**Hand-over: hand-driven cold roll laminator for print and sign shops**

I visited a dealer who supplies small print shops. They press self-adhesive film onto prints and mount prints on boards, often in back rooms or on site with no free socket. They want a hand-driven machine on wheels that one person can work. We expect 1,200 a year. It is a mid-priced product, and buyers compare prices closely.

What it must do:
- Take sheets from 1,600 mm printers at full width, and any board up to 20 mm thick.
- Press evenly at 150 to 300 N per metre of width without skilled setting, and harder when a film needs it.
- Stay at whatever opening it is set to, and stand open between jobs so that the rollers keep no flats.
- Pass a 3 m print in ten turns of the drive or fewer. With 40 N of drag on the work, the hand force must stay under 60 N.
- Feed at a height between 700 and 950 mm, with a 20 kg board resting on the feeding surface.

Handling:
- Any handle or control takes a 200 N push or pull without damage.
- The same pull at the machine's highest point must not tip it.
- It rolls lengthwise through a door with 750 mm clear.
- It weighs no more than 160 kg.

It lives indoors at 15 to 30 °C, among paper dust and adhesive residue. A caretaker greases it about once a year with ordinary hand tools.

Our shop does sheet metal, machining, welding and press moulding. The press brake folds 1,250 mm at most, and the grinder takes only metal.

---

**What the width does to the rollers**

Everything follows from a 1,600 mm nip that has to be even at a light load. I make the rubber face 1,670 mm long, which leaves 35 mm a side for a sheet that goes in slightly askew. The bearings then sit 1,761 mm apart, and a roller that long sags.

Solid steel is out: a 114 mm bar of this length weighs about 136 kg, and I need two within 160 kg. A small tube is light, so I try 76.1 x 6.3 mm with 8 mm of rubber. The lower one bows about 0.19 mm under both rollers. It feeds only 289 mm a turn, so a 3 m print takes 10.4 turns, which is too many.

I settle on cold-drawn tube, 114.3 x 6.35 mm, covered to 130 mm. The bow is 5WL³/384EI, with W = 726 N, L = 1,761 mm and I = 3.15 million mm⁴: about 0.08 mm. Each cover is crowned by 0.1 mm on the diameter. The two crowns together add 0.1 mm at the middle of the nip and take up that bow. One turn feeds π × 130 = 408 mm.

**Pressure without skill**

Springs under two adjusters would give whatever pressure the operator happened to set, and seldom the same at both ends. But the upper roller, with its blocks, weighs about 38 kg, and 38 × 9.81 / 1.67 m = 223 N/m. That is already in the middle of the wanted range, so weight alone does the normal pressing.

The lift must therefore let go of the roller completely. Each end bearing sits in a sliding block. A pressure screw ends in a 6 mm collar, which lies in an 8 mm deep slot across the block under a screwed-on keeper. Turning up, the collar lifts the keeper. Turning down, the roller comes to rest on the work, and the collar then crosses 2 mm of idle play in which the knob turns freely. Beyond that it meets the slot's floor and presses harder.

I consider an eccentric with a lever, which is quicker. For 20 mm of lift its throw is 10 mm, and 187 N of roller weight at each end turns it back with 1.9 N·m at mid-stroke, so it needs a latch for every board thickness. An M10 x 1.5 thread has a lead angle of 3 degrees and locks itself anywhere. The price is nearly 17 turns for the full 25 mm, where the keeper meets the bridge.

The two knobs are independent, so one end may be right up while the other is down. The roller then tilts 0.85 degrees, and an 80 mm tall block leans 1.2 mm. The guides' grooves leave the blocks 1.6 mm endwise, so they don't jam. The collar can slide along the roller's axis, so end thrust stays off the screw.

**Hard hands on the knobs**

A strong hand puts about 6 N·m on an 84 mm knob. With greasy steel threads and collar friction (0.15) that is 6,000 / 2.04 mm ≈ 2.9 kN in the screw. The bridge is 35 x 15 mm bar on screws 87 mm apart. At its threaded hole it sees 2,900 × 87 / 4 / 937 mm³ ≈ 67 MPa. The force returns through the guides, the 8 mm side plate and the lower bearing seat, so the stand never feels it. A 6205 bearing, rated 7.8 kN at rest, takes it too, and must be ordered sealed (2RS) to keep the dust out.

A 200 N pull at the knob's rim is worse for the screw. Fully raised, the rim is 99 mm above the bridge: 200 × 99 / 53 mm³ ≈ 370 MPa at the thread root. S235 would bend, so the screw is 42CrMo4, to be ordered quenched and tempered (yield about 750 MPa).

**Turning the work through**

The handwheel is keyed straight to the lower roller, and friction turns the upper one. On a 60 mm crank, 40 N of drag asks for 40 × 65 / 60 = 43 N. A 40 mm crank would need 65 N. A 2:1 gear would halve the force but take nearly 15 turns for 3 m.

**Feeding surface**

The tables lie level at 828 mm, 5 mm under the nip. Their inner edges fold back, 4 mm off the lower roller, to keep fingers out. This matters most at the rear, where the roller runs down into the gap. Each table is 1,708 mm long and too long for our brake. Two halves would leave a joint under the print, so the 1.5 mm section is roll formed in one length. A 50 x 25 x 2 mm cross tie runs directly beneath and also holds the side plates apart. With 200 N at mid-span it sags about 1.2 mm.

**Standing up and getting through the door**

The machine weighs 138 kg, or 1,354 N. With the knobs raised, its top is 1,097 mm above the floor. Castors only as far apart as the housings are deep, 350 mm, would let it tip at about 186 N when they trail inward. I put the stems 460 mm apart. The trail takes 20 mm off the lever and the off-centre weight about 4 mm: 1,354 × 206 / 1,097 ≈ 254 N. With the castors swung outward the stand is 567 mm deep.

The stand is welded tube: 40 x 60 mm posts and feet, with two 50 x 25 mm beams between. A 32 mm bar runs across the front between the saddles on the posts. With 400 N at its middle it sees about 137 MPa.

**How the pieces are made**

At 1,200 a year, laser cutting, sawing and jigs suit the steelwork, and moulds pay for the knobs, handwheel and grip. All three are phenolic, with draft. The knobs and handwheel are pressed over knurled steel inserts and part on the rim.

We can't grind rubber, so the silicone is vulcanised to size in a one-piece sleeve. That asks for an even wall and a true core. The journals are therefore welded in first, and their seats ground between centres before moulding. Silicone lets go of adhesive residue.

Guides, blocks and bridges are milled or drilled from bright bar. Dowels place the guides and lower seats on the side plates. The side plates, covers, tables and stand are powder coated, and the closed tubes are vented for the oven. Bearings, castors, circlips and fasteners are bought, and the two folding benches will be.

Welded lengths vary. The right bearings are held between circlips, the left ones float in their bores, and the saddles have slots for the body's bolts.

**Order of assembly**

1. Build the rollers, the welded stand and the two lifts on the bench.
2. Set the ties, tables and both rollers against one side plate, add the other plate, and screw the ties and tables to both.
3. Draw the lower seats and the lifts onto the journals, screw them down and fit the circlips.
4. Slide the covers on from the sides, then key on the handwheel.
5. Screw the castors and the front bar to the stand, bolt the body on and compare the gap at both ends.

**Check against the brief**

- 1,600 mm sheets: met, with a 1,670 mm face.
- 20 mm boards: met, with 25 mm of opening.
- 150 to 300 N/m: at full width the average is 223. I estimate 190 at the edges and 240 in the middle, to be tested. Missed on thick boards narrower than about 1.2 m, which take the same 373 N on less width. Can the buyer live with that? If not, springs in the lift must carry part of the roller's weight on such boards. That brings back a setting, so both ends need marks by board width, to be tried by unskilled hands.
- Harder pressing: available, but it loads mostly the edges. At 300 N a screw I estimate 790 N/m there against 450 in the middle, to be tested. That isn't even: the cores must be stiffer, unless the buyer can accept it for such films.
- Holding its opening, and standing open: met, with a 3 degree lead angle against a friction angle of about 10 (at 0.15).
- 3 m in ten turns: met, 7.35 turns.
- Under 60 N: 43 N for the drag, and an estimated 49 N with bearing and rolling losses, to be tested.
- Feeding height: met, 828 mm.
- 20 kg board: not met yet. Up to 3 m long it needs two loose folding benches, which aren't in the model. The ties carry the weight, but each table is only 137 mm deep, and a board whose centre lies beyond it would fall. The benches are to stand end on against the tables, in front and behind. Each must be 1,800 mm long and 700 mm wide, rated for 50 kg, and levelled with the tables at 828 mm on screw feet. A 3 m board has its middle 1,500 mm from the nip as it goes in and as it comes out, and table and bench reach 175 + 1,800 = 1,975 mm.
- 200 N on handles: the pressure screw is sized for it. The phenolic webs of the knobs and handwheel are to be tested, and so is the M8 thread of the grip's screw, with the pull at the grip's outer end.
- Tipping at 200 N: met, about 254 N.
- 750 mm door: met, 567 mm.
- 160 kg: met, 138 kg, which leaves 22 kg for the guard and any springs or stiffer cores still to come. The two benches are loose, are carried separately and may weigh 10 kg each. Counted in, they make 158 kg and leave only 2 kg for all these. I must ask the buyer whether they count; if so, benches or stand must get lighter.
- Dust and residue: silicone, and sealed bearings once the parts list says 2RS; the open screws rely on grease.
- 15 to 30 °C: met; the rollers grow by about 0.3 mm in length, and the left bearings float.
- One person: not shown; feeding with one hand on the crank must be tried.
- Greasing with hand tools: met. Three screws free each cover, which slides out under its knob; the right one needs the handwheel off first.
- Price: not costed; parts, moulds and benches must be, against rival machines.

I accept that a side plate must come off to change a roller. Other weak spots stay open. The unground rubber may run out more than a ground face would, and the crown is only 0.1 mm: if first mouldings press unevenly, the covers must be moulded oversize and go out for grinding. The screws run steel on steel and depend on their grease; if dust wears them, the bridges need bronze nuts. The nip itself is open, and stops only when the hand does. That one can't stay, since it can catch a finger: before release it needs a guard in front and behind that follows the upper roller, far enough out over the tables that fingers can't reach the nip beside a narrow board either, tested with film and boards. The model doesn't yet have this guard, or the springs and marks that narrow thick boards may need.

design.py (build123d, millimetres) builds the pieces and their assembly, and ends with product, the parts list, where each made piece names the folder of its shop programs. Its other words: bodies: what moves as one, the first standing still; joins: how the copies of a body hold; joints: a tree, each at 0 in the pose drawn; stops: copies that meet at the end of a range; couples: gears, screws, belts and cables; followers: pushed along until they touch; rolls: how it runs on the floor; order: each copy with the way it comes from, and how far; show: about six seconds of the product at work; along: threaded on before the wire is fixed; carries: the load of its use; yearly: how many are made in a year; spec: the ratings, loads, sizes and flows of such a product; turn: leaves its place by turning.

FILE: design.py
"""Hand-driven cold roll laminator, 1600 mm class, on a wheeled stand."""
from math import asin, cos, degrees, radians, sin, tan
from build123d import *

# Heights above the floor
foot_z, saddle_z, body_z, top_z = 85, 703, 707, 1005
beam_zs, bar_z, lower_z, knob_z = (222, 525), 686, 768, 1034

# Rollers; the handwheel alone drives the lower one, and its weight and two screws press the upper one onto it
roller_d, face_l, roller_chamfer = 130, 1670, 2
crown = 0.1  # on the diameter; takes up the lower core's bow, for an even nip under the upper roller's weight alone
opening, squeeze = 25, 1  # the lift from contact, and how far a hand can screw the rubber together
upper_z = lower_z + roller_d  # let right down into its working setting
core_d, core_wall, core_l = 114.3, 6.35, 1686  # cold-drawn and straightened tube
disc_d, disc_t, disc_rim_d, disc_rim, disc_bore, vent_d, vent_r = 101, 12, 107, 5, 28.1, 12, 34
spigot_d, spigot_l, shoulder_d, journal_l = 28, 16, 32, 48
centre_d, drive_centre_d = 6, 10  # 60 degree centres, on which the welded core's seats are ground
undercut = 0.5  # under each ground diameter, at its shoulder
bearing_bore, bearing_d, bearing_w, bearing_seat_d = 25, 52, 15, 25.01  # 6205 on a ground k6 seat
groove_d, groove_w, tip_d = 23.9, 1.3, 24.9  # for a DIN 471 circlip
recess_d, recess_w, bore_clip_t = 55, 2.15, 2  # for a DIN 472 circlip
neck_d, neck_l, wheel_seat_d, wheel_seat_l = 23, 72, 19.98, 30  # drive end
key_w, key_l, key_sink = 6, 22, 3.5  # DIN 6885 key

# Housings: a side plate under a cover
plate_x, half_depth, slope_run, slope_angle = 855, 175, 120, 45
plate_t, plate_bend, plate_foot, plate_gap = 8, 10, 56, 1
sheet_t, sheet_bend, spacer_l = 1.5, 3, 50
band_w = plate_t + spacer_l
shoulder_z = top_z - slope_run * tan(radians(slope_angle))
label_w, label_l, label_t, label_drop = 54, 115, 0.5, 4  # a blank name plate on each slope
journal_hole, slot_drop, screw_slot, drive_hole = 36, 3, 13, 28
spacer_at = [(-125, 745), (125, 745), (125, 930)]

# Pressure screws
screw_d, screw_pitch = 10, 1.5
collar_d, collar_t, stem_d, relief_l, stem_l, knob_gap = 20, 6, 7.96, 4, 16, 0.5

# Bearing seats, blocks and guides; circlips locate the right bearings, and the left ones float in their bores
seat_d, seat_t, seat_pcd, seat_screws, lead_in = 90, 32, 72, 4, 0.5
block_w, block_t, block_below, block_above, block_play = 70, 25, 35, 45, 0.3
guide_w, guide_t, guide_l, guide_holes, guide_dowels = 25, 35, 115, (35, 90), (50, 105)
guide_lip, rock_play = 4, 1.6  # the lips hold a block endwise, and let it rock when one end is raised alone
dowel_d, dowel_l, dowel_tight, dowel_slip = 6, 20, 5.98, 6.02
bridge_t = 15
socket_w, idle = 23, 2  # the collar lies in a slot across the block, under the keeper
keeper_l, keeper_t, keeper_slot_w, keeper_slot_l, keeper_y = 56, 5, 12, 15, 20
keeper_tap, keeper_drill, keeper_sink = 10, 14, 0.2  # its screws lie under the face that meets the bridge
keeper_sink_d = 11.2 + 2 * keeper_sink
bearing_out = guide_t / 2  # from the side plate to the middle of each bearing, under the screw
screw_x = plate_x + plate_t + bearing_out
bearing_x = screw_x - bearing_w / 2
disc_x = core_l / 2 + disc_rim
shoulder_l = bearing_x - disc_x
groove_z = shoulder_l + bearing_w
guide_y = (block_w + block_play + guide_w) / 2 - guide_lip
block_top = upper_z + block_above
bridge_z, bridge_l = block_top + keeper_t + opening, 2 * guide_y + guide_w
collar_z, socket_depth = block_top - collar_t, collar_t + idle
screw_l = knob_z - knob_gap - collar_z

# Knobs, handwheel and grip
knob_d, knob_rim, knob_rim_z, knob_web, knob_hub_d, knob_h = 84, 12, 28, 6, 29, 38
insert_d, insert_bare = 20, 7
insert_l, insert_bore, insert_depth, cross_pin_d, cross_pin_z = 26, 8, 18, 3, 4
wheel_d, rim_w, rim_h, wheel_h, crank_r, crank_angle = 140, 14, 20, 48, 60, 55
hub_d, hub_l, hub_bore, hub_bare, boss_d, web_z, web_t = 36, 32, 20, 3, 52, 16, 7
keyway_w, keyway_to = 6.02, 12.8  # DIN 6885
bush_d, bush_bare, lug_d = 14, 2, 26  # the mould holds the bush by its bare ends
bush_l, bush_z = rim_h + 2 * bush_bare, wheel_h + bush_bare
grip_l, grip_root_d, grip_d, grip_taper_l = 85, 16, 22, 35
spindle_d, spindle_l, spindle_head_d, grip_play = 10, 50, 16, 0.3  # ISO 7379 shoulder screw
draft, blend = 1, 2  # of the mouldings, in degrees and mm
hub_x = disc_x + neck_l

# Tables and cross ties
table_drop = 5  # the tables lie level and just under the nip, so that a board slides straight in and out
table_z = lower_z + roller_d / 2 - table_drop
table_w, table_lip, table_return = 137, 14, 20  # the lip folds back, 4 mm off the roller, to keep fingers out
table_h, table_play = table_z - body_z, 1
table_l = 2 * (plate_x - table_play)
end_w, end_t, end_holes = 50, 4, [(25, -22), (25, -72)]  # from the table's front edge
clinch_d = 8.7  # shank of an M6 clinch nut
tube_w, tube_h, tube_wall, tube_r = 25, 50, 2, 4
plug_t, plug_proud, plug_pitch, weld_gap = 8, 4, 26, 0.2  # a plug stands proud of its tube for the bead
tie_y, tie_z = 105, table_z - sheet_t - tube_h / 2

# Stand
leg_x, leg_w, leg_d = 890, 40, 60
breather_d = 6  # vents the welded posts and beams
foot_l, nose_h, nose_angle, cap_t = 510, 23, 45, 2
saddle_l, saddle_w, saddle_h, saddle_t, saddle_r = 270, 52, 44, 3, 12
saddle_bolt_y, saddle_slot = 100, 14  # slots take up the welded lengths of body and stand
bar_d, bar_wall, bar_y, ear_r = 32, 2, 160, 18
bar_plug_d, bar_plug_l, bar_plug_rim = 28.08, 20, 3  # knurled
castor_y, castor_d, castor_w, castor_trail = 230, 50, 22, 20  # the wheelbase stands a pull of a fifth of the weight
castor_hex_t, castor_stem_l = 8, 20
pad_w, pad_l, pad_t = 32, 44, 10  # a tapped plate in the foot spreads each castor's moment to the side walls
post_z = foot_z + leg_d
post_l = saddle_z - saddle_t - post_z
post_x = leg_x - leg_w / 2
tie_l, beam_l = 2 * (plate_x - plug_proud), 2 * post_x
ear_x = leg_x + saddle_w / 2
bar_l = 2 * (ear_x - saddle_t - bar_plug_rim)

clear = {5: 5.5, 6: 6.6, 8: 9, 12: 13.5}  # clearance holes
tap_drill = {5: 4.2, 6: 5, 8: 6.8, 10: 8.5, 12: 10.2}
tap_depth, drill_depth = 18, 23  # blind M8 holes
UP, DOWN = (Align.CENTER, Align.CENTER, Align.MIN), (Align.CENTER, Align.CENTER, Align.MAX)
SIDE = Plane.YZ.shift_origin((0, 0, -lower_z))  # y and height above the floor; a housing's origin is on the lower axis

# Hole patterns
plug_holes = [-plug_pitch / 2, plug_pitch / 2]
seat_holes = [(p.position.X, p.position.Y) for p in PolarLocations(seat_pcd / 2, seat_screws, 45)]
seat_at = [(y, lower_z + z) for y, z in seat_holes]
seat_dowels = [(-seat_pcd / 2, 0), (seat_pcd / 2, 0)]
guide_at = [(y, bridge_z - down) for y in (-guide_y, guide_y) for down in guide_holes]
dowel_at = [(y, lower_z) for y, _ in seat_dowels] + [(y, bridge_z - down) for y in (-guide_y, guide_y) for down in guide_dowels]
keeper_holes = [(0, -keeper_y), (0, keeper_y)]
recesses = [-bearing_w / 2 - recess_w, bearing_w / 2]  # where the two circlip grooves begin, from a bearing's middle
tie_at = [(y, tie_z + z) for y in (-tie_y, tie_y) for z in plug_holes]
table_at = [(s * (half_depth - y), table_z + z) for s in (-1, 1) for y, z in end_holes]
plate_taps = [(5, spacer_at), (6, seat_at), (8, guide_at)]
castor_at = [(x, y) for y in (-castor_y, castor_y) for x in (-leg_x, leg_x)]

# Outside corners of the folded sections
band_path = [(-half_depth, body_z), (-half_depth, shoulder_z), (slope_run - half_depth, top_z), (half_depth, top_z), (half_depth, body_z)]
table_path = [(table_return, -table_h), (0, -table_h), (0, 0), (table_w, 0), (table_w - table_lip, -table_lip)]
plate_path = [(plate_foot, saddle_z - lower_z), (0, saddle_z - lower_z), (0, top_z - lower_z)]
saddle_path = [(-saddle_w / 2, -saddle_h), (-saddle_w / 2, 0), (saddle_w / 2, 0), (saddle_w / 2, -saddle_h)]
nose_run = (leg_d - nose_h) / tan(radians(nose_angle))
cap_knee = nose_h + (cap_t + weld_gap) * tan(radians(nose_angle / 2))
cap_path = [(0, 0), (0, cap_knee), ((leg_d - cap_knee) / tan(radians(nose_angle)), leg_d)]


def folded(path, t, radius):
    """Section of a folded sheet; the metal lies right of its outside path."""
    with BuildSketch() as section:
        with BuildLine():
            FilletPolyline(path, radius=radius + t)
            offset(amount=t, side=Side.RIGHT)
        make_face()
    return section.sketch


def housing_outline(inset=0):
    with BuildSketch() as outline:
        Polygon(*band_path[::-1], align=None)
        fillet(outline.vertices().filter_by_position(Axis.Y, shoulder_z - 1, top_z + 1), sheet_bend + sheet_t)
        if inset:
            offset(amount=-inset)
    return outline.sketch


# ---- Rollers
def make_roller_cover():
    # moulded to size in a seamless sleeve rather than oversize and ground, as the grinder takes only metal
    end, edge, end_r = face_l / 2, face_l / 2 - roller_chamfer, (roller_d - crown) / 2
    with BuildPart() as cover:
        with BuildSketch(Plane.XZ):
            with BuildLine():
                Spline((end_r, -edge), (roller_d / 2, 0), (end_r, edge))
                Polyline((end_r, edge), (end_r - roller_chamfer, end), (core_d / 2, end),
                         (core_d / 2, -end), (end_r - roller_chamfer, -end), (end_r, -edge))
            make_face()
        revolve()
    return cover.part


def make_round_tube(d, wall, length):
    with BuildPart() as tube:
        Cylinder(d / 2, length)
        Hole(d / 2 - wall)
    return tube.part


def make_core_tube():
    return make_round_tube(core_d, core_wall, core_l)


def make_end_disc():
    with BuildPart() as disc:
        Cylinder(disc_d / 2, disc_t, align=DOWN)
        Cylinder(disc_rim_d / 2, disc_rim, align=DOWN)
        Hole(disc_bore / 2)
        with Locations((vent_r, 0)):
            Hole(vent_d / 2)
    return disc.part


def make_journal():
    with BuildPart() as journal:
        Cylinder(spigot_d / 2, spigot_l, align=DOWN)
        Cylinder(shoulder_d / 2, shoulder_l, align=UP)
        Cylinder((bearing_bore - undercut) / 2, groove_z, align=UP)
        with Locations((0, 0, groove_z)):
            Cylinder(bearing_seat_d / 2, bearing_w - groove_w, align=DOWN)
        Cylinder(groove_d / 2, journal_l, align=UP)
        with Locations((0, 0, journal_l)):
            Cylinder(tip_d / 2, journal_l - groove_z - groove_w, align=DOWN)
        chamfer(journal.edges().filter_by(GeomType.CIRCLE).sort_by(Axis.Z)[-1], 0.5)
        with Locations((0, 0, journal_l)):
            Cone(0, centre_d / 2, centre_d / 2 / tan(radians(30)), align=DOWN, mode=Mode.SUBTRACT)
    return journal.part


def make_drive_journal():
    with BuildPart() as journal:
        add(make_journal())
        Cylinder(neck_d / 2, neck_l, align=UP)
        with Locations((0, 0, neck_l + wheel_seat_l)):
            Cylinder((hub_bore - undercut) / 2, wheel_seat_l, align=DOWN)
            Cylinder(wheel_seat_d / 2, wheel_seat_l - groove_w, align=DOWN)
        chamfer(journal.edges().filter_by(GeomType.CIRCLE).sort_by(Axis.Z)[-1], 0.5)
        with BuildSketch(Plane.YZ.offset(hub_bore / 2 - key_sink)):
            with Locations((0, neck_l + wheel_seat_l / 2)):
                SlotOverall(key_l, key_w, rotation=90)
        extrude(amount=key_w, mode=Mode.SUBTRACT)
        with Locations((0, 0, neck_l + wheel_seat_l)):
            CounterSinkHole(8 / 2, drive_centre_d / 2, tap_depth, 60)
            Hole(tap_drill[8] / 2, drill_depth)
    return journal.part


# ---- Bearing seats and lift
def make_bearing_bore():
    """The room for a bearing and two circlips, about the bearing's middle; it runs right through a seat or a block."""
    with BuildPart() as bore:
        Cylinder(bearing_d / 2, 2 * seat_t)
        with Locations([(0, 0, z) for z in recesses]):
            Cylinder(recess_d / 2, recess_w, align=UP)
    return bore.part


def make_bearing_seat():
    with BuildPart() as seat:
        Cylinder(seat_d / 2, seat_t, align=UP)
        chamfer(seat.edges().filter_by(GeomType.CIRCLE).sort_by(Axis.Z)[-1], 1)
        with Locations((0, 0, bearing_out)):
            add(make_bearing_bore(), mode=Mode.SUBTRACT)
        chamfer(seat.edges().group_by(Axis.Z)[-1].sort_by(SortBy.RADIUS)[0], lead_in)
        with Locations(seat_holes):
            Hole(clear[6] / 2)
        with Locations(seat_dowels):
            Hole(dowel_slip / 2)
    return seat.part


def make_sliding_block():
    with BuildPart() as block:
        with Locations((0, 0, -block_below)):
            Box(block_t, block_w, block_below + block_above, align=UP)
        with Locations(Plane.YZ):
            add(make_bearing_bore(), mode=Mode.SUBTRACT)
        chamfer(block.edges().filter_by(GeomType.CIRCLE).sort_by(Axis.X)[-1], lead_in)
        with Locations((0, 0, block_above)):
            Box(block_t, socket_w, socket_depth, align=DOWN, mode=Mode.SUBTRACT)
            with Locations(keeper_holes):
                Hole(5 / 2, keeper_tap)
                Hole(tap_drill[5] / 2, keeper_drill)
    return block.part


def keeper_outline():
    with BuildSketch() as outline:
        RectangleRounded(block_t, keeper_l, 2)
        SlotOverall(keeper_slot_l, keeper_slot_w, mode=Mode.SUBTRACT)
    return outline.sketch


def make_keeper():
    with BuildPart() as keeper:
        extrude(keeper_outline(), amount=keeper_t)
        with Locations((0, 0, keeper_t)):
            with Locations(keeper_holes):
                CounterSinkHole(clear[5] / 2, keeper_sink_d / 2, counter_sink_angle=90)
    return keeper.part


def make_guide():
    with BuildPart() as guide:
        Box(guide_t, guide_w, guide_l, align=DOWN)
        with Locations((0, guide_w / 2)):
            Box(block_t + rock_play, 2 * guide_lip, guide_l, align=DOWN, mode=Mode.SUBTRACT)
        with Locations(Plane.YZ):
            for d, places in (clear[8], guide_holes), (dowel_slip, guide_dowels):
                with Locations([(0, -down) for down in places]):
                    Hole(d / 2)
        Hole(8 / 2, tap_depth)
        Hole(tap_drill[8] / 2, drill_depth)
    return guide.part


def make_bridge():
    with BuildPart() as bridge:
        Box(guide_t, bridge_l, bridge_t, align=UP)
        Hole(screw_d / 2)
        with Locations((0, -guide_y), (0, guide_y)):
            Hole(clear[8] / 2)
    return bridge.part


def make_pressure_screw():
    with BuildPart() as screw:
        Cylinder(collar_d / 2, collar_t, align=UP)
        Cylinder(stem_d / 2, screw_l + stem_l, align=UP)
        with Locations((0, 0, screw_l)):
            Cylinder(screw_d / 2, screw_l - collar_t - relief_l, align=DOWN)
        chamfer(screw.edges().filter_by(GeomType.CIRCLE).sort_by(Axis.Z)[-1], 0.5)
        with Locations(Plane.XZ):
            with Locations((0, screw_l + knob_gap + cross_pin_z)):
                Hole(cross_pin_d / 2)
    return screw.part


def make_knob_insert():
    with BuildPart() as insert:
        Cylinder(insert_d / 2, insert_l, align=UP)
        Hole(insert_bore / 2, insert_depth)
        with Locations(Plane.XZ):
            with Locations((0, cross_pin_z)):
                Hole(cross_pin_d / 2)
    return insert.part


def make_knob():
    rim_r, hub_r = (knob_d - knob_rim) / 2, knob_hub_d / 2
    with BuildPart() as knob:
        with BuildSketch(Plane.XZ) as section:
            Polygon((0, insert_bare), (hub_r - 1, insert_bare), (hub_r, knob_rim_z - knob_web), (rim_r, knob_rim_z - knob_web / 2),
                    (rim_r, knob_rim_z + knob_web / 2), (hub_r, knob_rim_z + knob_web / 2), (hub_r - 2, knob_h), (0, knob_h), align=None)
            with Locations((rim_r, knob_rim_z)):
                Circle(knob_rim / 2)
            fillet(section.vertices().filter_by_position(Axis.X, 1, rim_r - 1), blend)
        revolve()
        Cylinder(insert_d / 2, insert_l, align=UP, mode=Mode.SUBTRACT)
    return knob.part


# ---- Handwheel
def make_wheel_hub():
    with BuildPart() as hub:
        Cylinder(hub_d / 2, hub_l, align=UP)
        Hole(hub_bore / 2)
        chamfer(hub.edges().group_by(Axis.Z)[0].sort_by(SortBy.RADIUS)[0], 0.5)
        Box(keyway_to, keyway_w, hub_l, align=(Align.MIN, Align.CENTER, Align.MIN), mode=Mode.SUBTRACT)
    return hub.part


def make_grip_bush():
    with BuildPart() as bush:
        Cylinder(bush_d / 2, bush_l, align=DOWN)
        Hole(8 / 2)
    return bush.part


def make_handwheel():
    rim_r, rim_z, boss_r = (wheel_d - rim_w) / 2, wheel_h - rim_h / 2, boss_d / 2
    with BuildPart() as wheel:
        with BuildSketch(Plane.XZ) as section:
            Polygon((hub_d / 2, hub_bare), (boss_r - 1, hub_bare), (boss_r, web_z), (rim_r, rim_z - web_t / 2), (rim_r, rim_z + web_t / 2),
                    (boss_r, web_z + web_t), (boss_r - 1, hub_l - hub_bare), (hub_d / 2, hub_l - hub_bare), align=None)
            with Locations((rim_r, rim_z)):
                Ellipse(rim_w / 2, rim_h / 2)
            fillet(section.vertices().filter_by_position(Axis.X, boss_r - 2, boss_r + 1), blend)
        revolve()
        with BuildSketch(Plane.XY.offset(rim_z)):
            with Locations((crank_r, 0)):
                Circle(lug_d / 2)
        extrude(amount=rim_h / 2, both=True, taper=3 * draft)
        with Locations((crank_r, 0, wheel_h)):
            Hole(bush_d / 2)
    return wheel.part


def make_grip():
    seat, lean = spindle_l - 2 * grip_play, tan(radians(draft))
    bore_r, head_r = (spindle_d + grip_play) / 2, spindle_head_d / 2 + grip_play
    with BuildPart() as grip:
        with BuildSketch(Plane.XZ) as section:
            Polygon((bore_r, 0), (grip_root_d / 2, 0), (grip_d / 2, grip_taper_l), (grip_d / 2 + lean * (grip_l - grip_taper_l), grip_l),
                    (head_r + lean * (grip_l - seat), grip_l), (head_r, seat), (bore_r + lean * seat / 2, seat), align=None)
            fillet(section.vertices().sort_by(Axis.X)[-2], 100)
        revolve()
    return grip.part


# ---- Housings and tables
def make_side_plate(hand):
    """hand is 1 at the right and -1 at the left."""
    with BuildPart() as plate:
        with BuildSketch(Plane.XZ):
            add(folded(plate_path, plate_t, plate_bend))
        extrude(amount=half_depth, both=True)
        with BuildSketch(SIDE):
            add(plate_outline())
        extrude(amount=plate_foot, mode=Mode.INTERSECT)
        with Locations(SIDE):
            for d, places in *plate_taps, (dowel_tight, dowel_at):
                with Locations(places):
                    Hole(d / 2, plate_t)
        with Locations([(leg_x - plate_x, y, saddle_z - lower_z) for y in (-saddle_bolt_y, saddle_bolt_y)]):
            Hole(8 / 2, plate_t)
    return plate.part if hand > 0 else plate.part.mirror(Plane.YZ)


def plate_outline(bottom=saddle_z):
    inset = sheet_t + plate_gap
    with BuildSketch() as outline:
        add(housing_outline(inset))
        with Locations((0, lower_z)):
            Rectangle(2 * (half_depth - inset), lower_z - bottom, align=(Align.CENTER, Align.MAX))
            Circle(journal_hole / 2, mode=Mode.SUBTRACT)
        with Locations((0, upper_z + (opening - slot_drop) / 2)):
            SlotCenterToCenter(opening + slot_drop, journal_hole, rotation=90, mode=Mode.SUBTRACT)
        for d, places in (8, tie_at), (6, table_at):
            with Locations(places):
                Circle(clear[d] / 2, mode=Mode.SUBTRACT)
    return outline.sketch


def make_cover_band(hand):
    with BuildPart() as band:
        with BuildSketch(SIDE):
            add(folded(band_path, sheet_t, sheet_bend))
        extrude(amount=hand * band_w)
        with BuildSketch(Plane.XY.offset(top_z - lower_z)):
            add(band_slot())
        extrude(amount=-sheet_t, mode=Mode.SUBTRACT)
    return band.part


def band_slot():
    # open to the inner edge, so that the cover slides off sideways under the knob, for greasing
    with BuildSketch() as slot:
        SlotCenterToCenter(2 * (screw_x - plate_x), screw_slot)
    return slot.sketch


def cover_outline(driven):
    with BuildSketch() as outline:
        add(housing_outline())
        with Locations(spacer_at):
            Circle(clear[5] / 2, mode=Mode.SUBTRACT)
        if driven:  # passes the drive journal behind the handwheel
            with Locations((0, lower_z)):
                Circle(drive_hole / 2, mode=Mode.SUBTRACT)
    return outline.sketch


def make_cover_face(driven):
    with BuildPart() as cover:
        with BuildSketch(SIDE):
            add(cover_outline(driven))
        extrude(amount=sheet_t / 2, both=True)
    return cover.part


def make_name_plate():
    with BuildPart() as label:
        with BuildSketch():
            RectangleRounded(label_w, label_l, 2)
        extrude(amount=label_t)
    return label.part


def make_table():
    # roll formed, being longer than the brake; the rear table is the same
    with BuildPart() as table:
        with BuildSketch(Plane.YZ):
            add(folded(table_path, sheet_t, sheet_bend))
        extrude(amount=table_l / 2, both=True)
    return table.part


def make_table_end():
    with BuildPart() as end:
        with BuildSketch(Plane.YZ):
            with Locations((sheet_t + end_w / 2, -table_h / 2)):
                RectangleRounded(end_w, table_h - 2 * (sheet_t + weld_gap), sheet_bend + 1)
            with Locations(end_holes):
                Circle(clinch_d / 2, mode=Mode.SUBTRACT)
        extrude(amount=end_t / 2, both=True)
    return end.part


def make_box_tube(w, h, length):
    with BuildPart() as tube:
        with BuildSketch():
            RectangleRounded(w, h, tube_r)
            offset(amount=-tube_wall, mode=Mode.SUBTRACT)
        extrude(amount=length / 2, both=True)
    return tube.part


def make_cross_tie():
    return make_box_tube(tube_h, tube_w, tie_l)


def make_tube_plug():
    with BuildPart() as plug:
        with BuildSketch():
            RectangleRounded(tube_h - 2 * (tube_wall + weld_gap), tube_w - 2 * (tube_wall + weld_gap), tube_r - tube_wall)
        extrude(amount=-plug_t)
        with Locations([(x, 0) for x in plug_holes]):
            Hole(8 / 2)
    return plug.part


# ---- Stand
def make_stand_beam():
    return make_box_tube(tube_h, tube_w, beam_l)

def make_post():
    with BuildPart() as post:
        with Locations((0, 0, post_l / 2)):
            add(make_box_tube(leg_w, leg_d, post_l))
        with Locations(Plane.YZ.offset(-leg_w / 2)):
            with Locations([(0, z - post_z) for z in beam_zs]):
                Hole(breather_d / 2, tube_wall)
    return post.part


def make_foot():
    with BuildPart() as foot:
        with Locations(Location((0, 0, leg_d / 2), (90, 0, 0))):
            add(make_box_tube(leg_w, leg_d, foot_l))
        with BuildSketch(Plane.YZ) as side:
            Rectangle(foot_l, leg_d, align=(Align.CENTER, Align.MIN))
            chamfer(side.vertices().group_by(Axis.Y)[-1], nose_run)
        extrude(amount=leg_w, both=True, mode=Mode.INTERSECT)
        with Locations((0, -castor_y), (0, castor_y)):
            Hole(clear[12] / 2, tube_wall)
    return foot.part

def make_castor_pad():
    with BuildPart() as pad:
        with BuildSketch():
            RectangleRounded(pad_w, pad_l, 2)
        extrude(amount=pad_t)
        Hole(12 / 2)
    return pad.part


def make_foot_cap():
    with BuildPart() as cap:
        with BuildSketch(Plane.YZ):
            add(folded(cap_path, cap_t, cap_t))
        extrude(amount=leg_w / 2, both=True)
    return cap.part


def saddle_flange(eared):
    """Seen from the side, below the top of the saddle; the outer flange has an ear for the bar at each end."""
    with BuildSketch() as flange:
        Rectangle(saddle_l, saddle_h, align=(Align.CENTER, Align.MAX))
        if eared:
            with Locations((0, -saddle_h)):
                Rectangle(2 * (bar_y + ear_r), saddle_h - saddle_z + bar_z, align=(Align.CENTER, Align.MIN))
        fillet(flange.vertices().group_by(Axis.Y)[0], saddle_r)
        if eared:
            with Locations((-bar_y, bar_z - saddle_z), (bar_y, bar_z - saddle_z)):
                Circle(ear_r)
                Circle(clear[8] / 2, mode=Mode.SUBTRACT)
    return flange.sketch


def make_saddle():
    with BuildPart() as saddle:
        with BuildSketch(Plane.XZ):
            add(folded(saddle_path, saddle_t, saddle_t))
        extrude(amount=saddle_l / 2, both=True)
        with BuildSketch(Plane.YZ):
            add(saddle_flange(False))
        extrude(amount=saddle_w, both=True, mode=Mode.INTERSECT)
        with BuildSketch(Plane.YZ.offset(saddle_w / 2)):
            add(saddle_flange(True))
            Rectangle(saddle_l, 4 * saddle_t, mode=Mode.SUBTRACT)
        extrude(amount=-saddle_t)
        with BuildSketch():
            with Locations((0, -saddle_bolt_y), (0, saddle_bolt_y)):
                SlotOverall(saddle_slot, clear[8])
            Circle(breather_d / 2)
        extrude(amount=-saddle_t, mode=Mode.SUBTRACT)
    return saddle.part


def make_front_bar():
    return make_round_tube(bar_d, bar_wall, bar_l)


def make_bar_plug():
    with BuildPart() as plug:
        Cylinder(bar_plug_d / 2, bar_plug_l, align=DOWN)
        chamfer(plug.edges().sort_by(Axis.Z)[0], 1)
        Cylinder(bar_d / 2, bar_plug_rim, align=UP)
        Hole(8 / 2)
    return plug.part


# ---- Bought parts
def make_ring(bore, d, h):
    with BuildPart() as ring:
        Cylinder(d / 2, h, align=UP)
        if bore:
            Hole(bore / 2)
    return ring.part


def make_screw(d, length, button=False):
    head_d, head_h = ({5: 9.5, 8: 14}[d], 0.55 * d) if button else ({6: 10, 8: 13}[d], d)
    with BuildPart() as screw:
        Cylinder(head_d / 2, head_h, align=UP)
        fillet(screw.edges().sort_by(Axis.Z)[-1], 0.8 * head_h if button else 0.5)
        with BuildSketch(Plane.XY.offset(head_h)):
            RegularPolygon(0.3 * d, 6, major_radius=False)
        extrude(amount=-head_h / 2, mode=Mode.SUBTRACT)
        Cylinder(d / 2, length, align=DOWN)
    return screw.part


def make_countersunk_screw(d, length):
    with BuildPart() as screw:
        Cone(d / 2, 1.12 * d, 0.62 * d, align=DOWN)
        Cylinder(d / 2, length, align=DOWN)
        with BuildSketch():
            RegularPolygon(0.3 * d, 6, major_radius=False)
        extrude(amount=-0.4 * d, mode=Mode.SUBTRACT)
    return screw.part


def make_shoulder_screw():
    with BuildPart() as screw:
        Cylinder(8 / 2, 13, align=DOWN)
        Cylinder(spindle_d / 2, spindle_l, align=UP)
        with Locations((0, 0, spindle_l)):
            Cylinder(spindle_head_d / 2, 7, align=UP)
        with BuildSketch(Plane.XY.offset(spindle_l + 7)):
            RegularPolygon(5 / 2, 6, major_radius=False)
        extrude(amount=-4, mode=Mode.SUBTRACT)
    return screw.part


def make_clinch_nut():
    with BuildPart() as nut:
        Cylinder(11 / 2, 4, align=UP)
        Cylinder(clinch_d / 2, 0.9, align=DOWN)
        Hole(6 / 2)
    return nut.part


def make_spacer():
    with BuildPart() as spacer:
        with BuildSketch():
            RegularPolygon(8 / 2, 6, major_radius=False)
        extrude(amount=spacer_l)
        Cylinder(5 / 2, plate_t, align=DOWN)
        with Locations((0, 0, spacer_l)):
            Hole(5 / 2, 12)
    return spacer.part


def make_key():
    with BuildPart() as key:
        with BuildSketch(Plane.YZ):
            SlotOverall(key_l, key_w, rotation=90)
        extrude(amount=key_w)
    return key.part


def make_circlip(bore, d, t, gap):
    with BuildPart() as clip:
        add(make_ring(bore, d, t))
        Box(d, gap, 2 * t, align=(Align.MIN, Align.CENTER, Align.CENTER), mode=Mode.SUBTRACT)
    return clip.part


def make_castor_stem():
    """A castor's origin is on the floor under its stem; the wheel trails toward -y."""
    with BuildPart() as stem:
        with BuildSketch(Plane.XY.offset(foot_z)):
            RegularPolygon(21 / 2, 6, major_radius=False)
        extrude(amount=-castor_hex_t)
        with Locations((0, 0, foot_z)):
            Cylinder(12 / 2, castor_stem_l, align=UP)
            Cylinder(12 / 2, castor_hex_t + 10, align=DOWN)
    return stem.part


def make_castor_fork(braked):
    crown_z, axle = foot_z - castor_hex_t, (-castor_trail, castor_d / 2)
    with BuildPart() as fork:
        with BuildSketch(Plane.YZ) as cheek:
            Polygon((-24, 62), (axle[0] - 8, axle[1] - 7), (axle[0] + 6, axle[1] - 7), (17, 52), (17, 62), align=None)
            fillet(cheek.vertices(), 5)
        extrude(amount=castor_w / 2 + 4, both=True)
        Box(castor_w + 3, 100, 59, align=UP, mode=Mode.SUBTRACT)
        with Locations((0, 0, crown_z)):
            Cylinder(17, crown_z - 60, align=DOWN)
            fillet(fork.edges().sort_by(Axis.Z)[-1], 4)
            Hole(12.1 / 2, 10.1)
        with Locations((0, *axle)):
            Cylinder(4, castor_w + 14, rotation=(0, 90, 0))
        if braked:
            with BuildSketch(Plane.YZ):
                add(folded([(-62, 46), (-48, 52), (-32, 62), (-16, 62)], 3, 3))
            extrude(amount=castor_w / 2, both=True)
    return fork.part


def make_castor_wheel():
    with BuildPart() as wheel:
        Cylinder(castor_d / 2, castor_w)
        fillet(wheel.edges().filter_by(GeomType.CIRCLE), 6)
        Hole(8.1 / 2)
    return wheel.part


def across(x, y, z):
    """A place whose z axis points along +x."""
    return Location((x, y, z), (0, 90, 0))


if __name__ == "__main__":
    ends = [Rot(0, 0, 180), Rot(0, 0, 0)]  # left and right; reversed, front and rear

    def both(*places):
        """These places at the left end, then at the right."""
        return [end * place for end in ends for place in places]

    def outside(depth, holes):
        """Places over holes (y, z) in both housings, so far out from the inner faces."""
        return [end * across(plate_x + depth, hand * y, z) for end, hand in zip(ends, (-1, 1)) for y, z in holes]

    axes = [(0, lower_z), (0, upper_z)]
    wheel = across(hub_x, 0, lower_z) * Rot(0, 0, -crank_angle)
    crank = wheel * Pos(crank_r, 0, bush_z)
    front = Pos(0, -half_depth, table_z)
    slope = Location((0, slope_run - half_depth, top_z), (slope_angle, 0, 0)) * Pos(0, -label_drop - label_l / 2, 0)
    castors = [Pos(x, y, 0) for x, y in castor_at]
    toes = [Pos(x, 0, foot_z) * Rot(0, 0, 180 * (y > 0)) for x, y in castor_at]
    keeper = Pos(screw_x, 0, block_top)
    stand_holes = both(*[Location((leg_x, y, saddle_z - saddle_t), (180, 0, 0)) for y in (-saddle_bolt_y, saddle_bolt_y)])
    washer_t, spring_t, wheel_washer_t = 1.6, 2, 3

    def copies(piece, places):
        return [place * piece for place in places]

    assembly = Compound(children=[
        *copies(make_roller_cover(), [across(0, *a) for a in axes]),  # Roller cover
        *copies(make_core_tube(), [across(0, *a) for a in axes]),  # Core tube
        *copies(make_end_disc(), outside(disc_x - plate_x, axes)),  # End disc
        *copies(make_journal(), [ends[0] * across(disc_x, *a) for a in axes] + [across(disc_x, *axes[1])]),  # Journal
        wheel * Pos(0, 0, -neck_l) * make_drive_journal(),  # Drive journal-1
        *copies(make_ring(bearing_bore, 33.6, bearing_w), outside(bearing_x - plate_x, axes)),  # Bearing inner ring
        *copies(make_ring(34.1, bearing_d, bearing_w), outside(bearing_x - plate_x, axes)),  # Bearing outer ring
        *copies(make_circlip(groove_d, 30, 1.2, 2), outside(bearing_x + bearing_w - plate_x, axes)),  # Shaft circlip
        *copies(make_circlip(47, recess_d, bore_clip_t, 14), [across(bearing_x + x, *a) for a in axes for x in (-bore_clip_t, bearing_w)]),  # Bore circlip
        *copies(make_ring(0, dowel_d, dowel_l), outside(0, dowel_at)),  # Dowel
        *copies(make_bearing_seat(), both(Plane.YZ.offset(plate_x + plate_t).location * Pos(0, lower_z))),  # Bearing seat
        *copies(make_screw(6, 40), outside(plate_t + seat_t, seat_at)),  # Seat screw
        *copies(make_sliding_block(), both(Pos(screw_x, 0, upper_z))),  # Sliding block
        *copies(make_keeper(), both(keeper)),  # Keeper
        *copies(make_countersunk_screw(5, 12), both(*[keeper * Pos(x, y, keeper_t - keeper_sink) for x, y in keeper_holes])),  # Keeper screw
        *copies(make_guide(), both(Pos(screw_x, -guide_y, bridge_z), Pos(screw_x, guide_y, bridge_z) * Rot(0, 0, 180))),  # Guide
        *copies(make_screw(8, 45), outside(plate_t + guide_t + spring_t, guide_at)),  # Guide screw
        *copies(make_bridge(), both(Pos(screw_x, 0, bridge_z))),  # Bridge
        *copies(make_screw(8, 30), both(*[Pos(screw_x, y, bridge_z + bridge_t) for y in (-guide_y, guide_y)])),  # Bridge screw
        *copies(make_pressure_screw(), both(Pos(screw_x, 0, collar_z))),  # Pressure screw
        *copies(make_knob_insert(), both(Pos(screw_x, 0, knob_z))),  # Knob insert
        *copies(make_knob(), both(Pos(screw_x, 0, knob_z))),  # Knob
        *copies(make_ring(1.8, cross_pin_d, insert_d), both(Location((screw_x, insert_d / 2, knob_z + cross_pin_z), (90, 0, 0)))),  # Spring pin
        wheel * Pos(hub_bore / 2 - key_sink, 0, wheel_seat_l / 2) * make_key(),  # Key-1
        wheel * make_wheel_hub(),  # Wheel hub-1
        wheel * make_handwheel(),  # Handwheel-1
        wheel * Pos(0, 0, hub_l) * make_ring(9, 28, wheel_washer_t),  # Wheel washer-1
        wheel * Pos(0, 0, hub_l + wheel_washer_t + spring_t) * make_screw(8, 20, button=True),  # Wheel screw-1
        crank * make_grip_bush(),  # Grip bush-1
        crank * Pos(0, 0, grip_play) * make_grip(),  # Grip-1
        crank * make_shoulder_screw(),  # Shoulder screw-1
        Pos(-plate_x, 0, lower_z) * make_side_plate(-1),  # Left side plate-1
        Pos(plate_x, 0, lower_z) * make_side_plate(1),  # Right side plate-1
        Pos(-plate_x, 0, lower_z) * make_cover_band(-1),  # Left cover band-1
        Pos(plate_x, 0, lower_z) * make_cover_band(1),  # Right cover band-1
        Pos(-plate_x - band_w - sheet_t / 2, 0, lower_z) * make_cover_face(False),  # Left cover face-1
        Pos(plate_x + band_w + sheet_t / 2, 0, lower_z) * make_cover_face(True),  # Right cover face-1
        *copies(make_name_plate(), [Pos(hand * (plate_x + band_w / 2), 0, 0) * slope for hand in (-1, 1)]),  # Name plate
        *copies(make_spacer(), outside(plate_t, spacer_at)),  # Spacer
        *copies(make_screw(5, 10, button=True), outside(band_w + sheet_t, spacer_at)),  # Cover screw
        *copies(make_table(), both(front)),  # Table
        *copies(make_table_end(), both(*[front * Pos(hand * (plate_x - end_t / 2), 0, 0) for hand in (-1, 1)])),  # Table end
        *copies(make_clinch_nut(), both(*[front * Location((hand * (plate_x - end_t), y, z), (0, -90 * hand, 0))
                                          for hand in (-1, 1) for y, z in end_holes])),  # Clinch nut
        *copies(make_screw(6, 16), outside(plate_t, table_at)),  # Table screw
        *copies(make_cross_tie(), [across(0, y, tie_z) for y in (-tie_y, tie_y)]),  # Cross tie
        *copies(make_tube_plug(), outside(0, [(y, tie_z) for y in (-tie_y, tie_y)])),  # Tube plug
        *copies(make_screw(8, 20), outside(plate_t, tie_at)),  # Tie screw
        *copies(make_stand_beam(), [across(0, 0, z) for z in beam_zs]),  # Stand beam
        *copies(make_post(), both(Pos(leg_x, 0, post_z))),  # Post
        *copies(make_foot(), both(Pos(leg_x, 0, foot_z))),  # Foot
        *copies(make_foot_cap(), [toe * Pos(0, -foot_l / 2 - cap_t - weld_gap, 0) for toe in toes]),  # Foot cap
        *copies(make_saddle(), both(Pos(leg_x, 0, saddle_z))),  # Saddle
        *copies(make_ring(8.4, 16, washer_t), stand_holes),  # Washer
        *copies(make_ring(8.1, 14.8, spring_t), [*[hole * Pos(0, 0, washer_t) for hole in stand_holes], *outside(plate_t + guide_t, guide_at),
                                                 wheel * Pos(0, 0, hub_l + wheel_washer_t)]),  # Spring washer
        *copies(make_screw(8, 16), [hole * Pos(0, 0, washer_t + spring_t) for hole in stand_holes]),  # Stand screw
        across(0, -bar_y, bar_z) * make_front_bar(),  # Front bar-1
        *copies(make_bar_plug(), outside(bar_l / 2 - plate_x, [(-bar_y, bar_z)])),  # Bar plug
        *copies(make_screw(8, 16, button=True), outside(ear_x - plate_x, [(-bar_y, bar_z)])),  # Bar screw
        *copies(make_castor_pad(), [c * Pos(0, 0, foot_z + tube_wall) for c in castors]),  # Castor pad
        *copies(make_castor_stem(), castors),  # Castor stem
        *copies(make_castor_fork(True), castors[:2]),  # Braked castor fork
        *copies(make_castor_fork(False), castors[2:]),  # Castor fork
        *copies(make_castor_wheel(), [c * across(0, -castor_trail, castor_d / 2) for c in castors]),  # Castor wheel
    ])


# ---- The product
def named(piece, *numbers):
    return [f"{piece}-{n}" for n in numbers]


def batch(piece, each, k):
    """The k-th set of so many copies; sets 0 and 1 are at the left and the right end."""
    return named(piece, *range(k * each + 1, (k + 1) * each + 1))


def put(copies, way=None, travel=0):
    return {"put": copies, "from": way, "travel": travel} if way else {"put": copies}


def group(name, *steps):
    return {"group": name, "steps": list(steps)}


def thread(d, pitch, start, end, male=True):
    return {"male": male, "d": d, "pitch": pitch, "from": [0, 0, start], "to": [0, 0, end]}


def made(material, finish, *names, **more):
    return {n: {"folder": n.lower().replace(" ", "_"), "material": material, "finish": finish, **more} for n in names}


def bought(name, finish="zinc steel", material="steel", **more):
    return {"bought": name, "finish": finish, "material": material, **more}


LEFT, RIGHT, FRONT, REAR, ABOVE, BELOW = [-1, 0, 0], [1, 0, 0], [0, -1, 0], [0, 1, 0], [0, 0, 1], [0, 0, -1]
GREY, BLACK = "#c6d2dc paint", "blackened steel"
CASTOR = "swivel castor 50 mm, M12 stem with locking patch, 60 kg, front pair with brake"
OUT, HAND = (LEFT, RIGHT), ("Left", "Right")
journals = ["Journal-1", "Journal-2", "Drive journal-1", "Journal-3"]  # as the discs: left lower, upper; right lower, upper
forks = named("Braked castor fork", 1, 2) + named("Castor fork", 1, 2)
stand_fasteners = "Washer", "Spring washer", "Stand screw"
to_grip = [0, -sin(radians(crank_angle)), -cos(radians(crank_angle))]
turns = 360 / screw_pitch  # degrees of a knob for each mm
tilt = degrees(asin((opening + squeeze) / (2 * screw_x)))  # of the upper roller, with one end right up and the other right down


def roller(n):
    """The copies that turn with roller n (1 lower, 2 upper)."""
    return [f"Roller cover-{n}", f"Core tube-{n}", journals[n - 1], journals[n + 1],
            *[c for piece in ("End disc", "Bearing inner ring", "Shaft circlip") for c in named(piece, n, n + 2)]]


def bearing(k):
    """Fits bearing k (numbered as the discs) into its seat or block; a right one goes between two circlips."""
    rings = put([f"Bearing inner ring-{k}", f"Bearing outer ring-{k}"], OUT[k > 2], 40)
    return [put([f"Bore circlip-{2 * k - 5}"], RIGHT, 40), rings, put([f"Bore circlip-{2 * k - 4}"], RIGHT, 40)] if k > 2 else [rings]


def sub_assemblies():
    """What is welded, moulded, pressed or screwed together on the bench."""
    # roller covers, knobs and handwheel are moulded onto their inserts, not slid on
    for n in range(4):
        yield group(f"roller end {n + 1}", put([f"End disc-{n + 1}"]), put([journals[n]], OUT[n // 2], 30))
        yield group(f"table end {n + 1}", put([f"Table end-{n + 1}"]), put(batch("Clinch nut", 2, n), OUT[n in (1, 2)], 10))
    for s, n in (0, 1), (1, 2):
        yield group(f"roller {n}", put([f"Core tube-{n}"]), put([f"@roller end {n}"], LEFT, 40), put([f"@roller end {n + 2}"], RIGHT, 40),
                    put([f"Roller cover-{n}"], LEFT, 1800))
        yield group(f"tie {n}", put([f"Cross tie-{n}"]), put([f"Tube plug-{n}"], LEFT, 20), put([f"Tube plug-{n + 2}"], RIGHT, 20))
        yield group(f"table {n}", put([f"Table-{n}"]), put([f"@table end {2 * n - 1}"], OUT[1 - s], 20), put([f"@table end {2 * n}"], OUT[s], 20))
        yield group(f"cover {n}", put([f"{HAND[s]} cover band-1"]), put([f"{HAND[s]} cover face-1"], OUT[s], 20), put([f"Name plate-{n}"], ABOVE, 20))
        yield group(f"plate {n}", put([f"{HAND[s]} side plate-1"]), put(batch("Dowel", len(dowel_at), s), OUT[s], 20))
        yield group(f"knob {n}", put([f"Knob insert-{n}"]), put([f"Knob-{n}"], ABOVE, 30))
        yield group(f"seat {n}", put([f"Bearing seat-{n}"]), *bearing(2 * n - 1))
        yield group(f"lift {n}", put([f"Sliding block-{n}"]), *bearing(2 * n), put([f"Pressure screw-{n}"], ABOVE, 30),
                    put([f"Keeper-{n}"], ABOVE, 120), put(batch("Keeper screw", 2, s), ABOVE, 20), put(batch("Guide", 2, s), ABOVE, 120),
                    put([f"Bridge-{n}"], ABOVE, 90), put(batch("Bridge screw", 2, s), ABOVE, 40),
                    put([f"@knob {n}"], ABOVE, 30), put([f"Spring pin-{n}"], FRONT, 30))
        yield group(f"leg {n}", put([f"Foot-{n}"]), put([f"Castor pad-{n}"], FRONT, 60), put([f"Castor pad-{n + 2}"], REAR, 60),
                    put([f"Foot cap-{n}"], FRONT, 50), put([f"Foot cap-{n + 2}"], REAR, 50), put([f"Post-{n}"], ABOVE, 20), put([f"Saddle-{n}"], ABOVE, 60))
    yield group("bar", put(["Front bar-1"]), put(["Bar plug-1"], LEFT, 30), put(["Bar plug-2"], RIGHT, 30))
    yield group("handwheel", put(["Wheel hub-1", "Grip bush-1"]), put(["Handwheel-1"], RIGHT, 40),
                put(["Grip-1"], RIGHT, 20), put(["Shoulder screw-1"], RIGHT, 110))


def fit_end(s):
    """Builds up one end of the body (0 left, 1 right); seat and lift are drawn onto their journals by the inner rings."""
    out, n = OUT[s], s + 1
    return [put(batch("Tie screw", 4, s) + batch("Table screw", 4, s), out, 30),
            put([f"@seat {n}"], out, 100), put(batch("Seat screw", seat_screws, s), out, 50),
            put([f"@lift {n}"], out, 50), put(batch("Spring washer", 4, n), out, 10), put(batch("Guide screw", 4, s), out, 50),
            put(batch("Shaft circlip", 2, s), out, 80), put(batch("Spacer", 3, s), out, 20),
            put([f"@cover {n}"], out, 100), put(batch("Cover screw", 3, s), out, 20)]


product = {
    "name": "Cold roll laminator",
    "yearly": 1200,
    "pieces": {
        **made("silicone", "#b5361c rubber", "Roller cover"),
        **made("mild steel S235", BLACK, "Core tube", "End disc"),
        **made("structural steel S355", BLACK, "Journal", "Drive journal"),
        **made("mild steel S235", BLACK, "Bearing seat", "Sliding block", "Keeper", "Guide"),
        **made("mild steel S235", BLACK, "Bridge", threads=[thread(screw_d, screw_pitch, 0, bridge_t, False)]),
        **made("alloy steel 42CrMo4", BLACK, "Pressure screw", threads=[thread(screw_d, screw_pitch, screw_l, collar_t + relief_l)]),
        **made("free-cutting steel 11SMnPb30", BLACK, "Knob insert", "Wheel hub", "Grip bush"),
        **made("bakelite", "black plastic", "Knob", "Handwheel", "Grip"),
        **made("steel DC01", GREY, "Left cover band", "Right cover band", "Left cover face", "Right cover face", "Table", "Foot cap"),
        **made("mild steel S235", GREY, "Left side plate", "Right side plate", "Table end", "Cross tie", "Tube plug", "Stand beam", "Post", "Foot", "Saddle"),
        **made("mild steel S235", GREY, "Castor pad", threads=[thread(12, 1.75, 0, pad_t, False)]),
        **made("aluminium 5052-H32", "#8896b0 paint", "Name plate"),
        **made("mild steel S235", GREY, "Front bar"),
        **made("free-cutting steel 11SMnPb30", "zinc steel", "Bar plug"),
        **{name: {"bought": size, "finish": "zinc steel"} for name, size in {
            "Seat screw": "ISO4762 M6x40", "Guide screw": "ISO4762 M8x45", "Bridge screw": "ISO4762 M8x30", "Tie screw": "ISO4762 M8x20",
            "Table screw": "ISO4762 M6x16", "Stand screw": "ISO4762 M8x16", "Cover screw": "ISO7380 M5x10", "Bar screw": "ISO7380 M8x16",
            "Wheel screw": "ISO7380 M8x20", "Keeper screw": "ISO10642 M5x12", "Washer": "ISO7089 M8", "Clinch nut": "CLINCH M6"}.items()},
        "Bearing inner ring": {"bought": "BEARING 6205"}, "Bearing outer ring": {"bought": "BEARING 6205"}, "Dowel": {"bought": "ISO2338 6x20"},
        "Shaft circlip": bought("circlip DIN 471 25 x 1.2", BLACK, "spring steel", flexible=True),
        "Bore circlip": bought("circlip DIN 472 52 x 2", BLACK, "spring steel", flexible=True),
        "Spring pin": bought("spring pin ISO 8752 3 x 20", BLACK, "spring steel"),
        "Key": bought("parallel key DIN 6885 A 6 x 6 x 22", "steel"),
        "Spring washer": bought("spring washer DIN 127 B M8", material="spring steel"),
        "Wheel washer": bought("large washer ISO 7094 M8"),
        "Shoulder screw": bought("shoulder screw ISO 7379 10 x 50, M8 with locking patch", BLACK, threads=[thread(8, 1.25, 0, -13)]),
        "Spacer": bought("hexagon spacer M5 x 50, male and female", threads=[thread(5, 0.8, 0, -plate_t), thread(5, 0.8, spacer_l, spacer_l - 12, False)]),
        "Castor stem": bought(CASTOR, threads=[thread(12, 1.75, foot_z, foot_z + castor_stem_l)]),
        "Braked castor fork": bought(CASTOR, "chrome"),
        "Castor fork": bought(CASTOR, "chrome"),
        "Castor wheel": bought(CASTOR, "black plastic", "PA6"),
    },

    "bodies": {
        "frame": ["Left side plate-1"],
        "lower roller": roller(1) + ["Spring washer-13"] + [f"{n}-1" for n in ("Key", "Wheel hub", "Handwheel", "Wheel washer", "Wheel screw", "Grip bush", "Shoulder screw")],
        "grip": ["Grip-1"],
        "blocks": named("Sliding block", 1, 2) + named("Bearing outer ring", 2, 4) + named("Bore circlip", 3, 4)
                  + named("Keeper", 1, 2) + named("Keeper screw", 1, 2, 3, 4),
        "upper roller": roller(2),
        **{f"knob {n}": [f"{p}-{n}" for p in ("Pressure screw", "Knob insert", "Knob", "Spring pin")] for n in (1, 2)},
        **{f"fork {n + 1}": [forks[n]] for n in range(4)},
        **{f"wheel {n}": [f"Castor wheel-{n}"] for n in range(1, 5)},
    },

    "joins": [  # MIG welds; those of the covers and foot caps are dressed flush, and those of the beams left as fillets
        *[j for n in range(4) for j in (
            [journals[n], f"End disc-{n + 1}", "weld"], [f"End disc-{n + 1}", f"Core tube-{n % 2 + 1}", "weld"],
            [f"Bearing inner ring-{n + 1}", journals[n], "press"], [f"Shaft circlip-{n + 1}", journals[n], "snap"],
            [f"Table end-{n + 1}", f"Table-{n // 2 + 1}", "weld"], *[[nut, f"Table end-{n + 1}", "press"] for nut in batch("Clinch nut", 2, n)],
            [f"Bore circlip-{n + 1}", ("Bearing seat-2", "Sliding block-2")[n // 2], "snap"],
            [f"Tube plug-{n + 1}", f"Cross tie-{n % 2 + 1}", "weld"], [f"Stand beam-{n // 2 + 1}", f"Post-{n % 2 + 1}", "weld"],
            [f"Foot cap-{n + 1}", f"Foot-{n % 2 + 1}", "weld"], [f"Castor pad-{n + 1}", f"Foot-{n % 2 + 1}", "weld"])],
        *[j for n, hand in enumerate(HAND, 1) for j in (
            [f"Roller cover-{n}", f"Core tube-{n}", "overmould"], [f"Knob-{n}", f"Knob insert-{n}", "overmould"],
            *[[dowel, f"{hand} side plate-1", "press"] for dowel in batch("Dowel", len(dowel_at), n - 1)],
            [f"Spring pin-{n}", f"Knob insert-{n}", "press"], [f"Spring pin-{n}", f"Pressure screw-{n}", "press"],
            [f"{hand} cover face-1", f"{hand} cover band-1", "weld"], [f"Name plate-{n}", f"{hand} cover band-1", "glue"],
            [f"Post-{n}", f"Foot-{n}", "weld"], [f"Saddle-{n}", f"Post-{n}", "weld"], [f"Bar plug-{n}", "Front bar-1", "press"])],
        ["Handwheel-1", "Wheel hub-1", "overmould"], ["Handwheel-1", "Grip bush-1", "overmould"],
    ],
    "joints": [
        {"name": "crank", "type": "hinge", "on": "frame", "moves": "lower roller", "at": [bearing_x, 0, lower_z], "axis": LEFT},
        {"name": "grip", "type": "hinge", "on": "lower roller", "moves": "grip", "axis": RIGHT,
         "at": [hub_x + bush_z, crank_r * to_grip[1], lower_z + crank_r * to_grip[2]]},
        *[{"name": f"knob {n}", "type": "screw", "on": "frame", "moves": f"knob {n}", "at": [x, 0, bridge_z], "axis": ABOVE,
           "pitch": screw_pitch, "range": [-(idle + squeeze) * turns, opening * turns]} for n, x in ((1, -screw_x), (2, screw_x))],
        {"name": "lift", "type": "turn-slide", "on": "frame", "moves": "blocks", "at": [-screw_x, 0, upper_z], "axis": ABOVE, "about": FRONT,
         "range": {"slide": [-squeeze, opening], "turn": [-tilt, tilt]}},
        {"name": "upper roller", "type": "hinge", "on": "blocks", "moves": "upper roller", "at": [bearing_x, 0, upper_z], "axis": LEFT},
        *[j for n, (x, y) in enumerate(castor_at, 1) for j in (
            {"name": f"swivel {n}", "type": "hinge", "on": "frame", "moves": f"fork {n}", "at": [x, y, foot_z - 12], "axis": ABOVE},
            {"name": f"wheel {n}", "type": "hinge", "on": f"fork {n}", "moves": f"wheel {n}", "at": [x, y - castor_trail, castor_d / 2], "axis": RIGHT})],
    ],
    "stops": [{"joint": "lift.slide", "at": opening, "between": ["Keeper-1", "Bridge-1"]},
              {"joint": "lift.slide", "at": -squeeze, "between": ["Roller cover-2", "Roller cover-1"]}],
    # the roller hangs on the collars until it lies on the lower one; they then cross their idle play and press on the sockets' floors.
    "followers": [{"joint": "lift.slide", "between": ["Keeper-1", "Pressure screw-1"], "toward": -1},
                  {"joint": "lift.turn", "between": ["Keeper-2", "Pressure screw-2"], "toward": -1}],
    # the upper roller is turned only while the nip is closed, on the work or on the lower roller
    "couples": [{"follows": "upper roller", "drive": "crank", "between": ["Roller cover-2", "Roller cover-1"], "friction": True}],
    "rolls": {"along": REAR, "wheels": [[f"wheel {n}", f"Castor wheel-{n}"] for n in range(1, 5)]},
    "order": [
        *sub_assemblies(),
        group("body", put(["@plate 1"]), put(["@tie 1", "@tie 2"], RIGHT, 20), put(["@table 1", "@table 2"], ABOVE, 130),
              put(["@roller 1"], RIGHT, 60), put(["@roller 2"], RIGHT, 60), put(["@plate 2"], RIGHT, 110), *fit_end(0), *fit_end(1),
              put(["Key-1"], to_grip, 20), put(["@handwheel"], RIGHT, 40), put(["Wheel washer-1"], RIGHT, 20),
              put(["Spring washer-13"], RIGHT, 20), put(["Wheel screw-1"], RIGHT, 30)),
        put(["@leg 1"]), put(named("Stand beam", 1, 2), RIGHT, 20), put(["@leg 2"], RIGHT, 20),
        *[put([f"Castor stem-{k}", forks[k - 1], f"Castor wheel-{k}"], BELOW, 30) for k in range(1, 5)],
        put(["@bar"], FRONT, 50), put(["Bar screw-1"], LEFT, 30), put(["Bar screw-2"], RIGHT, 30),
        put(["@body"], ABOVE, 50), *[put(batch(piece, 4, 0), BELOW, 70) for piece in stand_fasteners],
    ],
    "show": [{"move": {"knob 1": 20 * turns, "knob 2": 20 * turns}, "seconds": 1.5}, {"move": {"knob 1": 0, "knob 2": 0}, "seconds": 1.5},
             {"move": {"crank": 720, "grip": 720}, "seconds": 3, "steady": True}],
    "carries": [{"on": ["Table-1"], "newtons": 200}],
    "spec": {"size": [1975, None, 1075], "grams": 138000,
             "work": [{"drive": "knob 1", "by": "hand", "out": "lift.slide", "travel": opening, "newtons": 500},
                      {"drive": "crank", "by": "hand", "out": "upper roller", "travel": 360, "newtons": 40 * roller_d / 2}],
             "loads": [{"joint": "crank", "newton_metres": 12}, {"joint": "knob 1", "newton_metres": 6},  # a hand's full force
                       {"on": "Grip-1", "newtons": 200, "way": BELOW}, {"on": "Knob-2", "newtons": 200, "way": FRONT},
                       {"on": "Front bar-1", "newtons": 400, "way": BELOW}]},
}
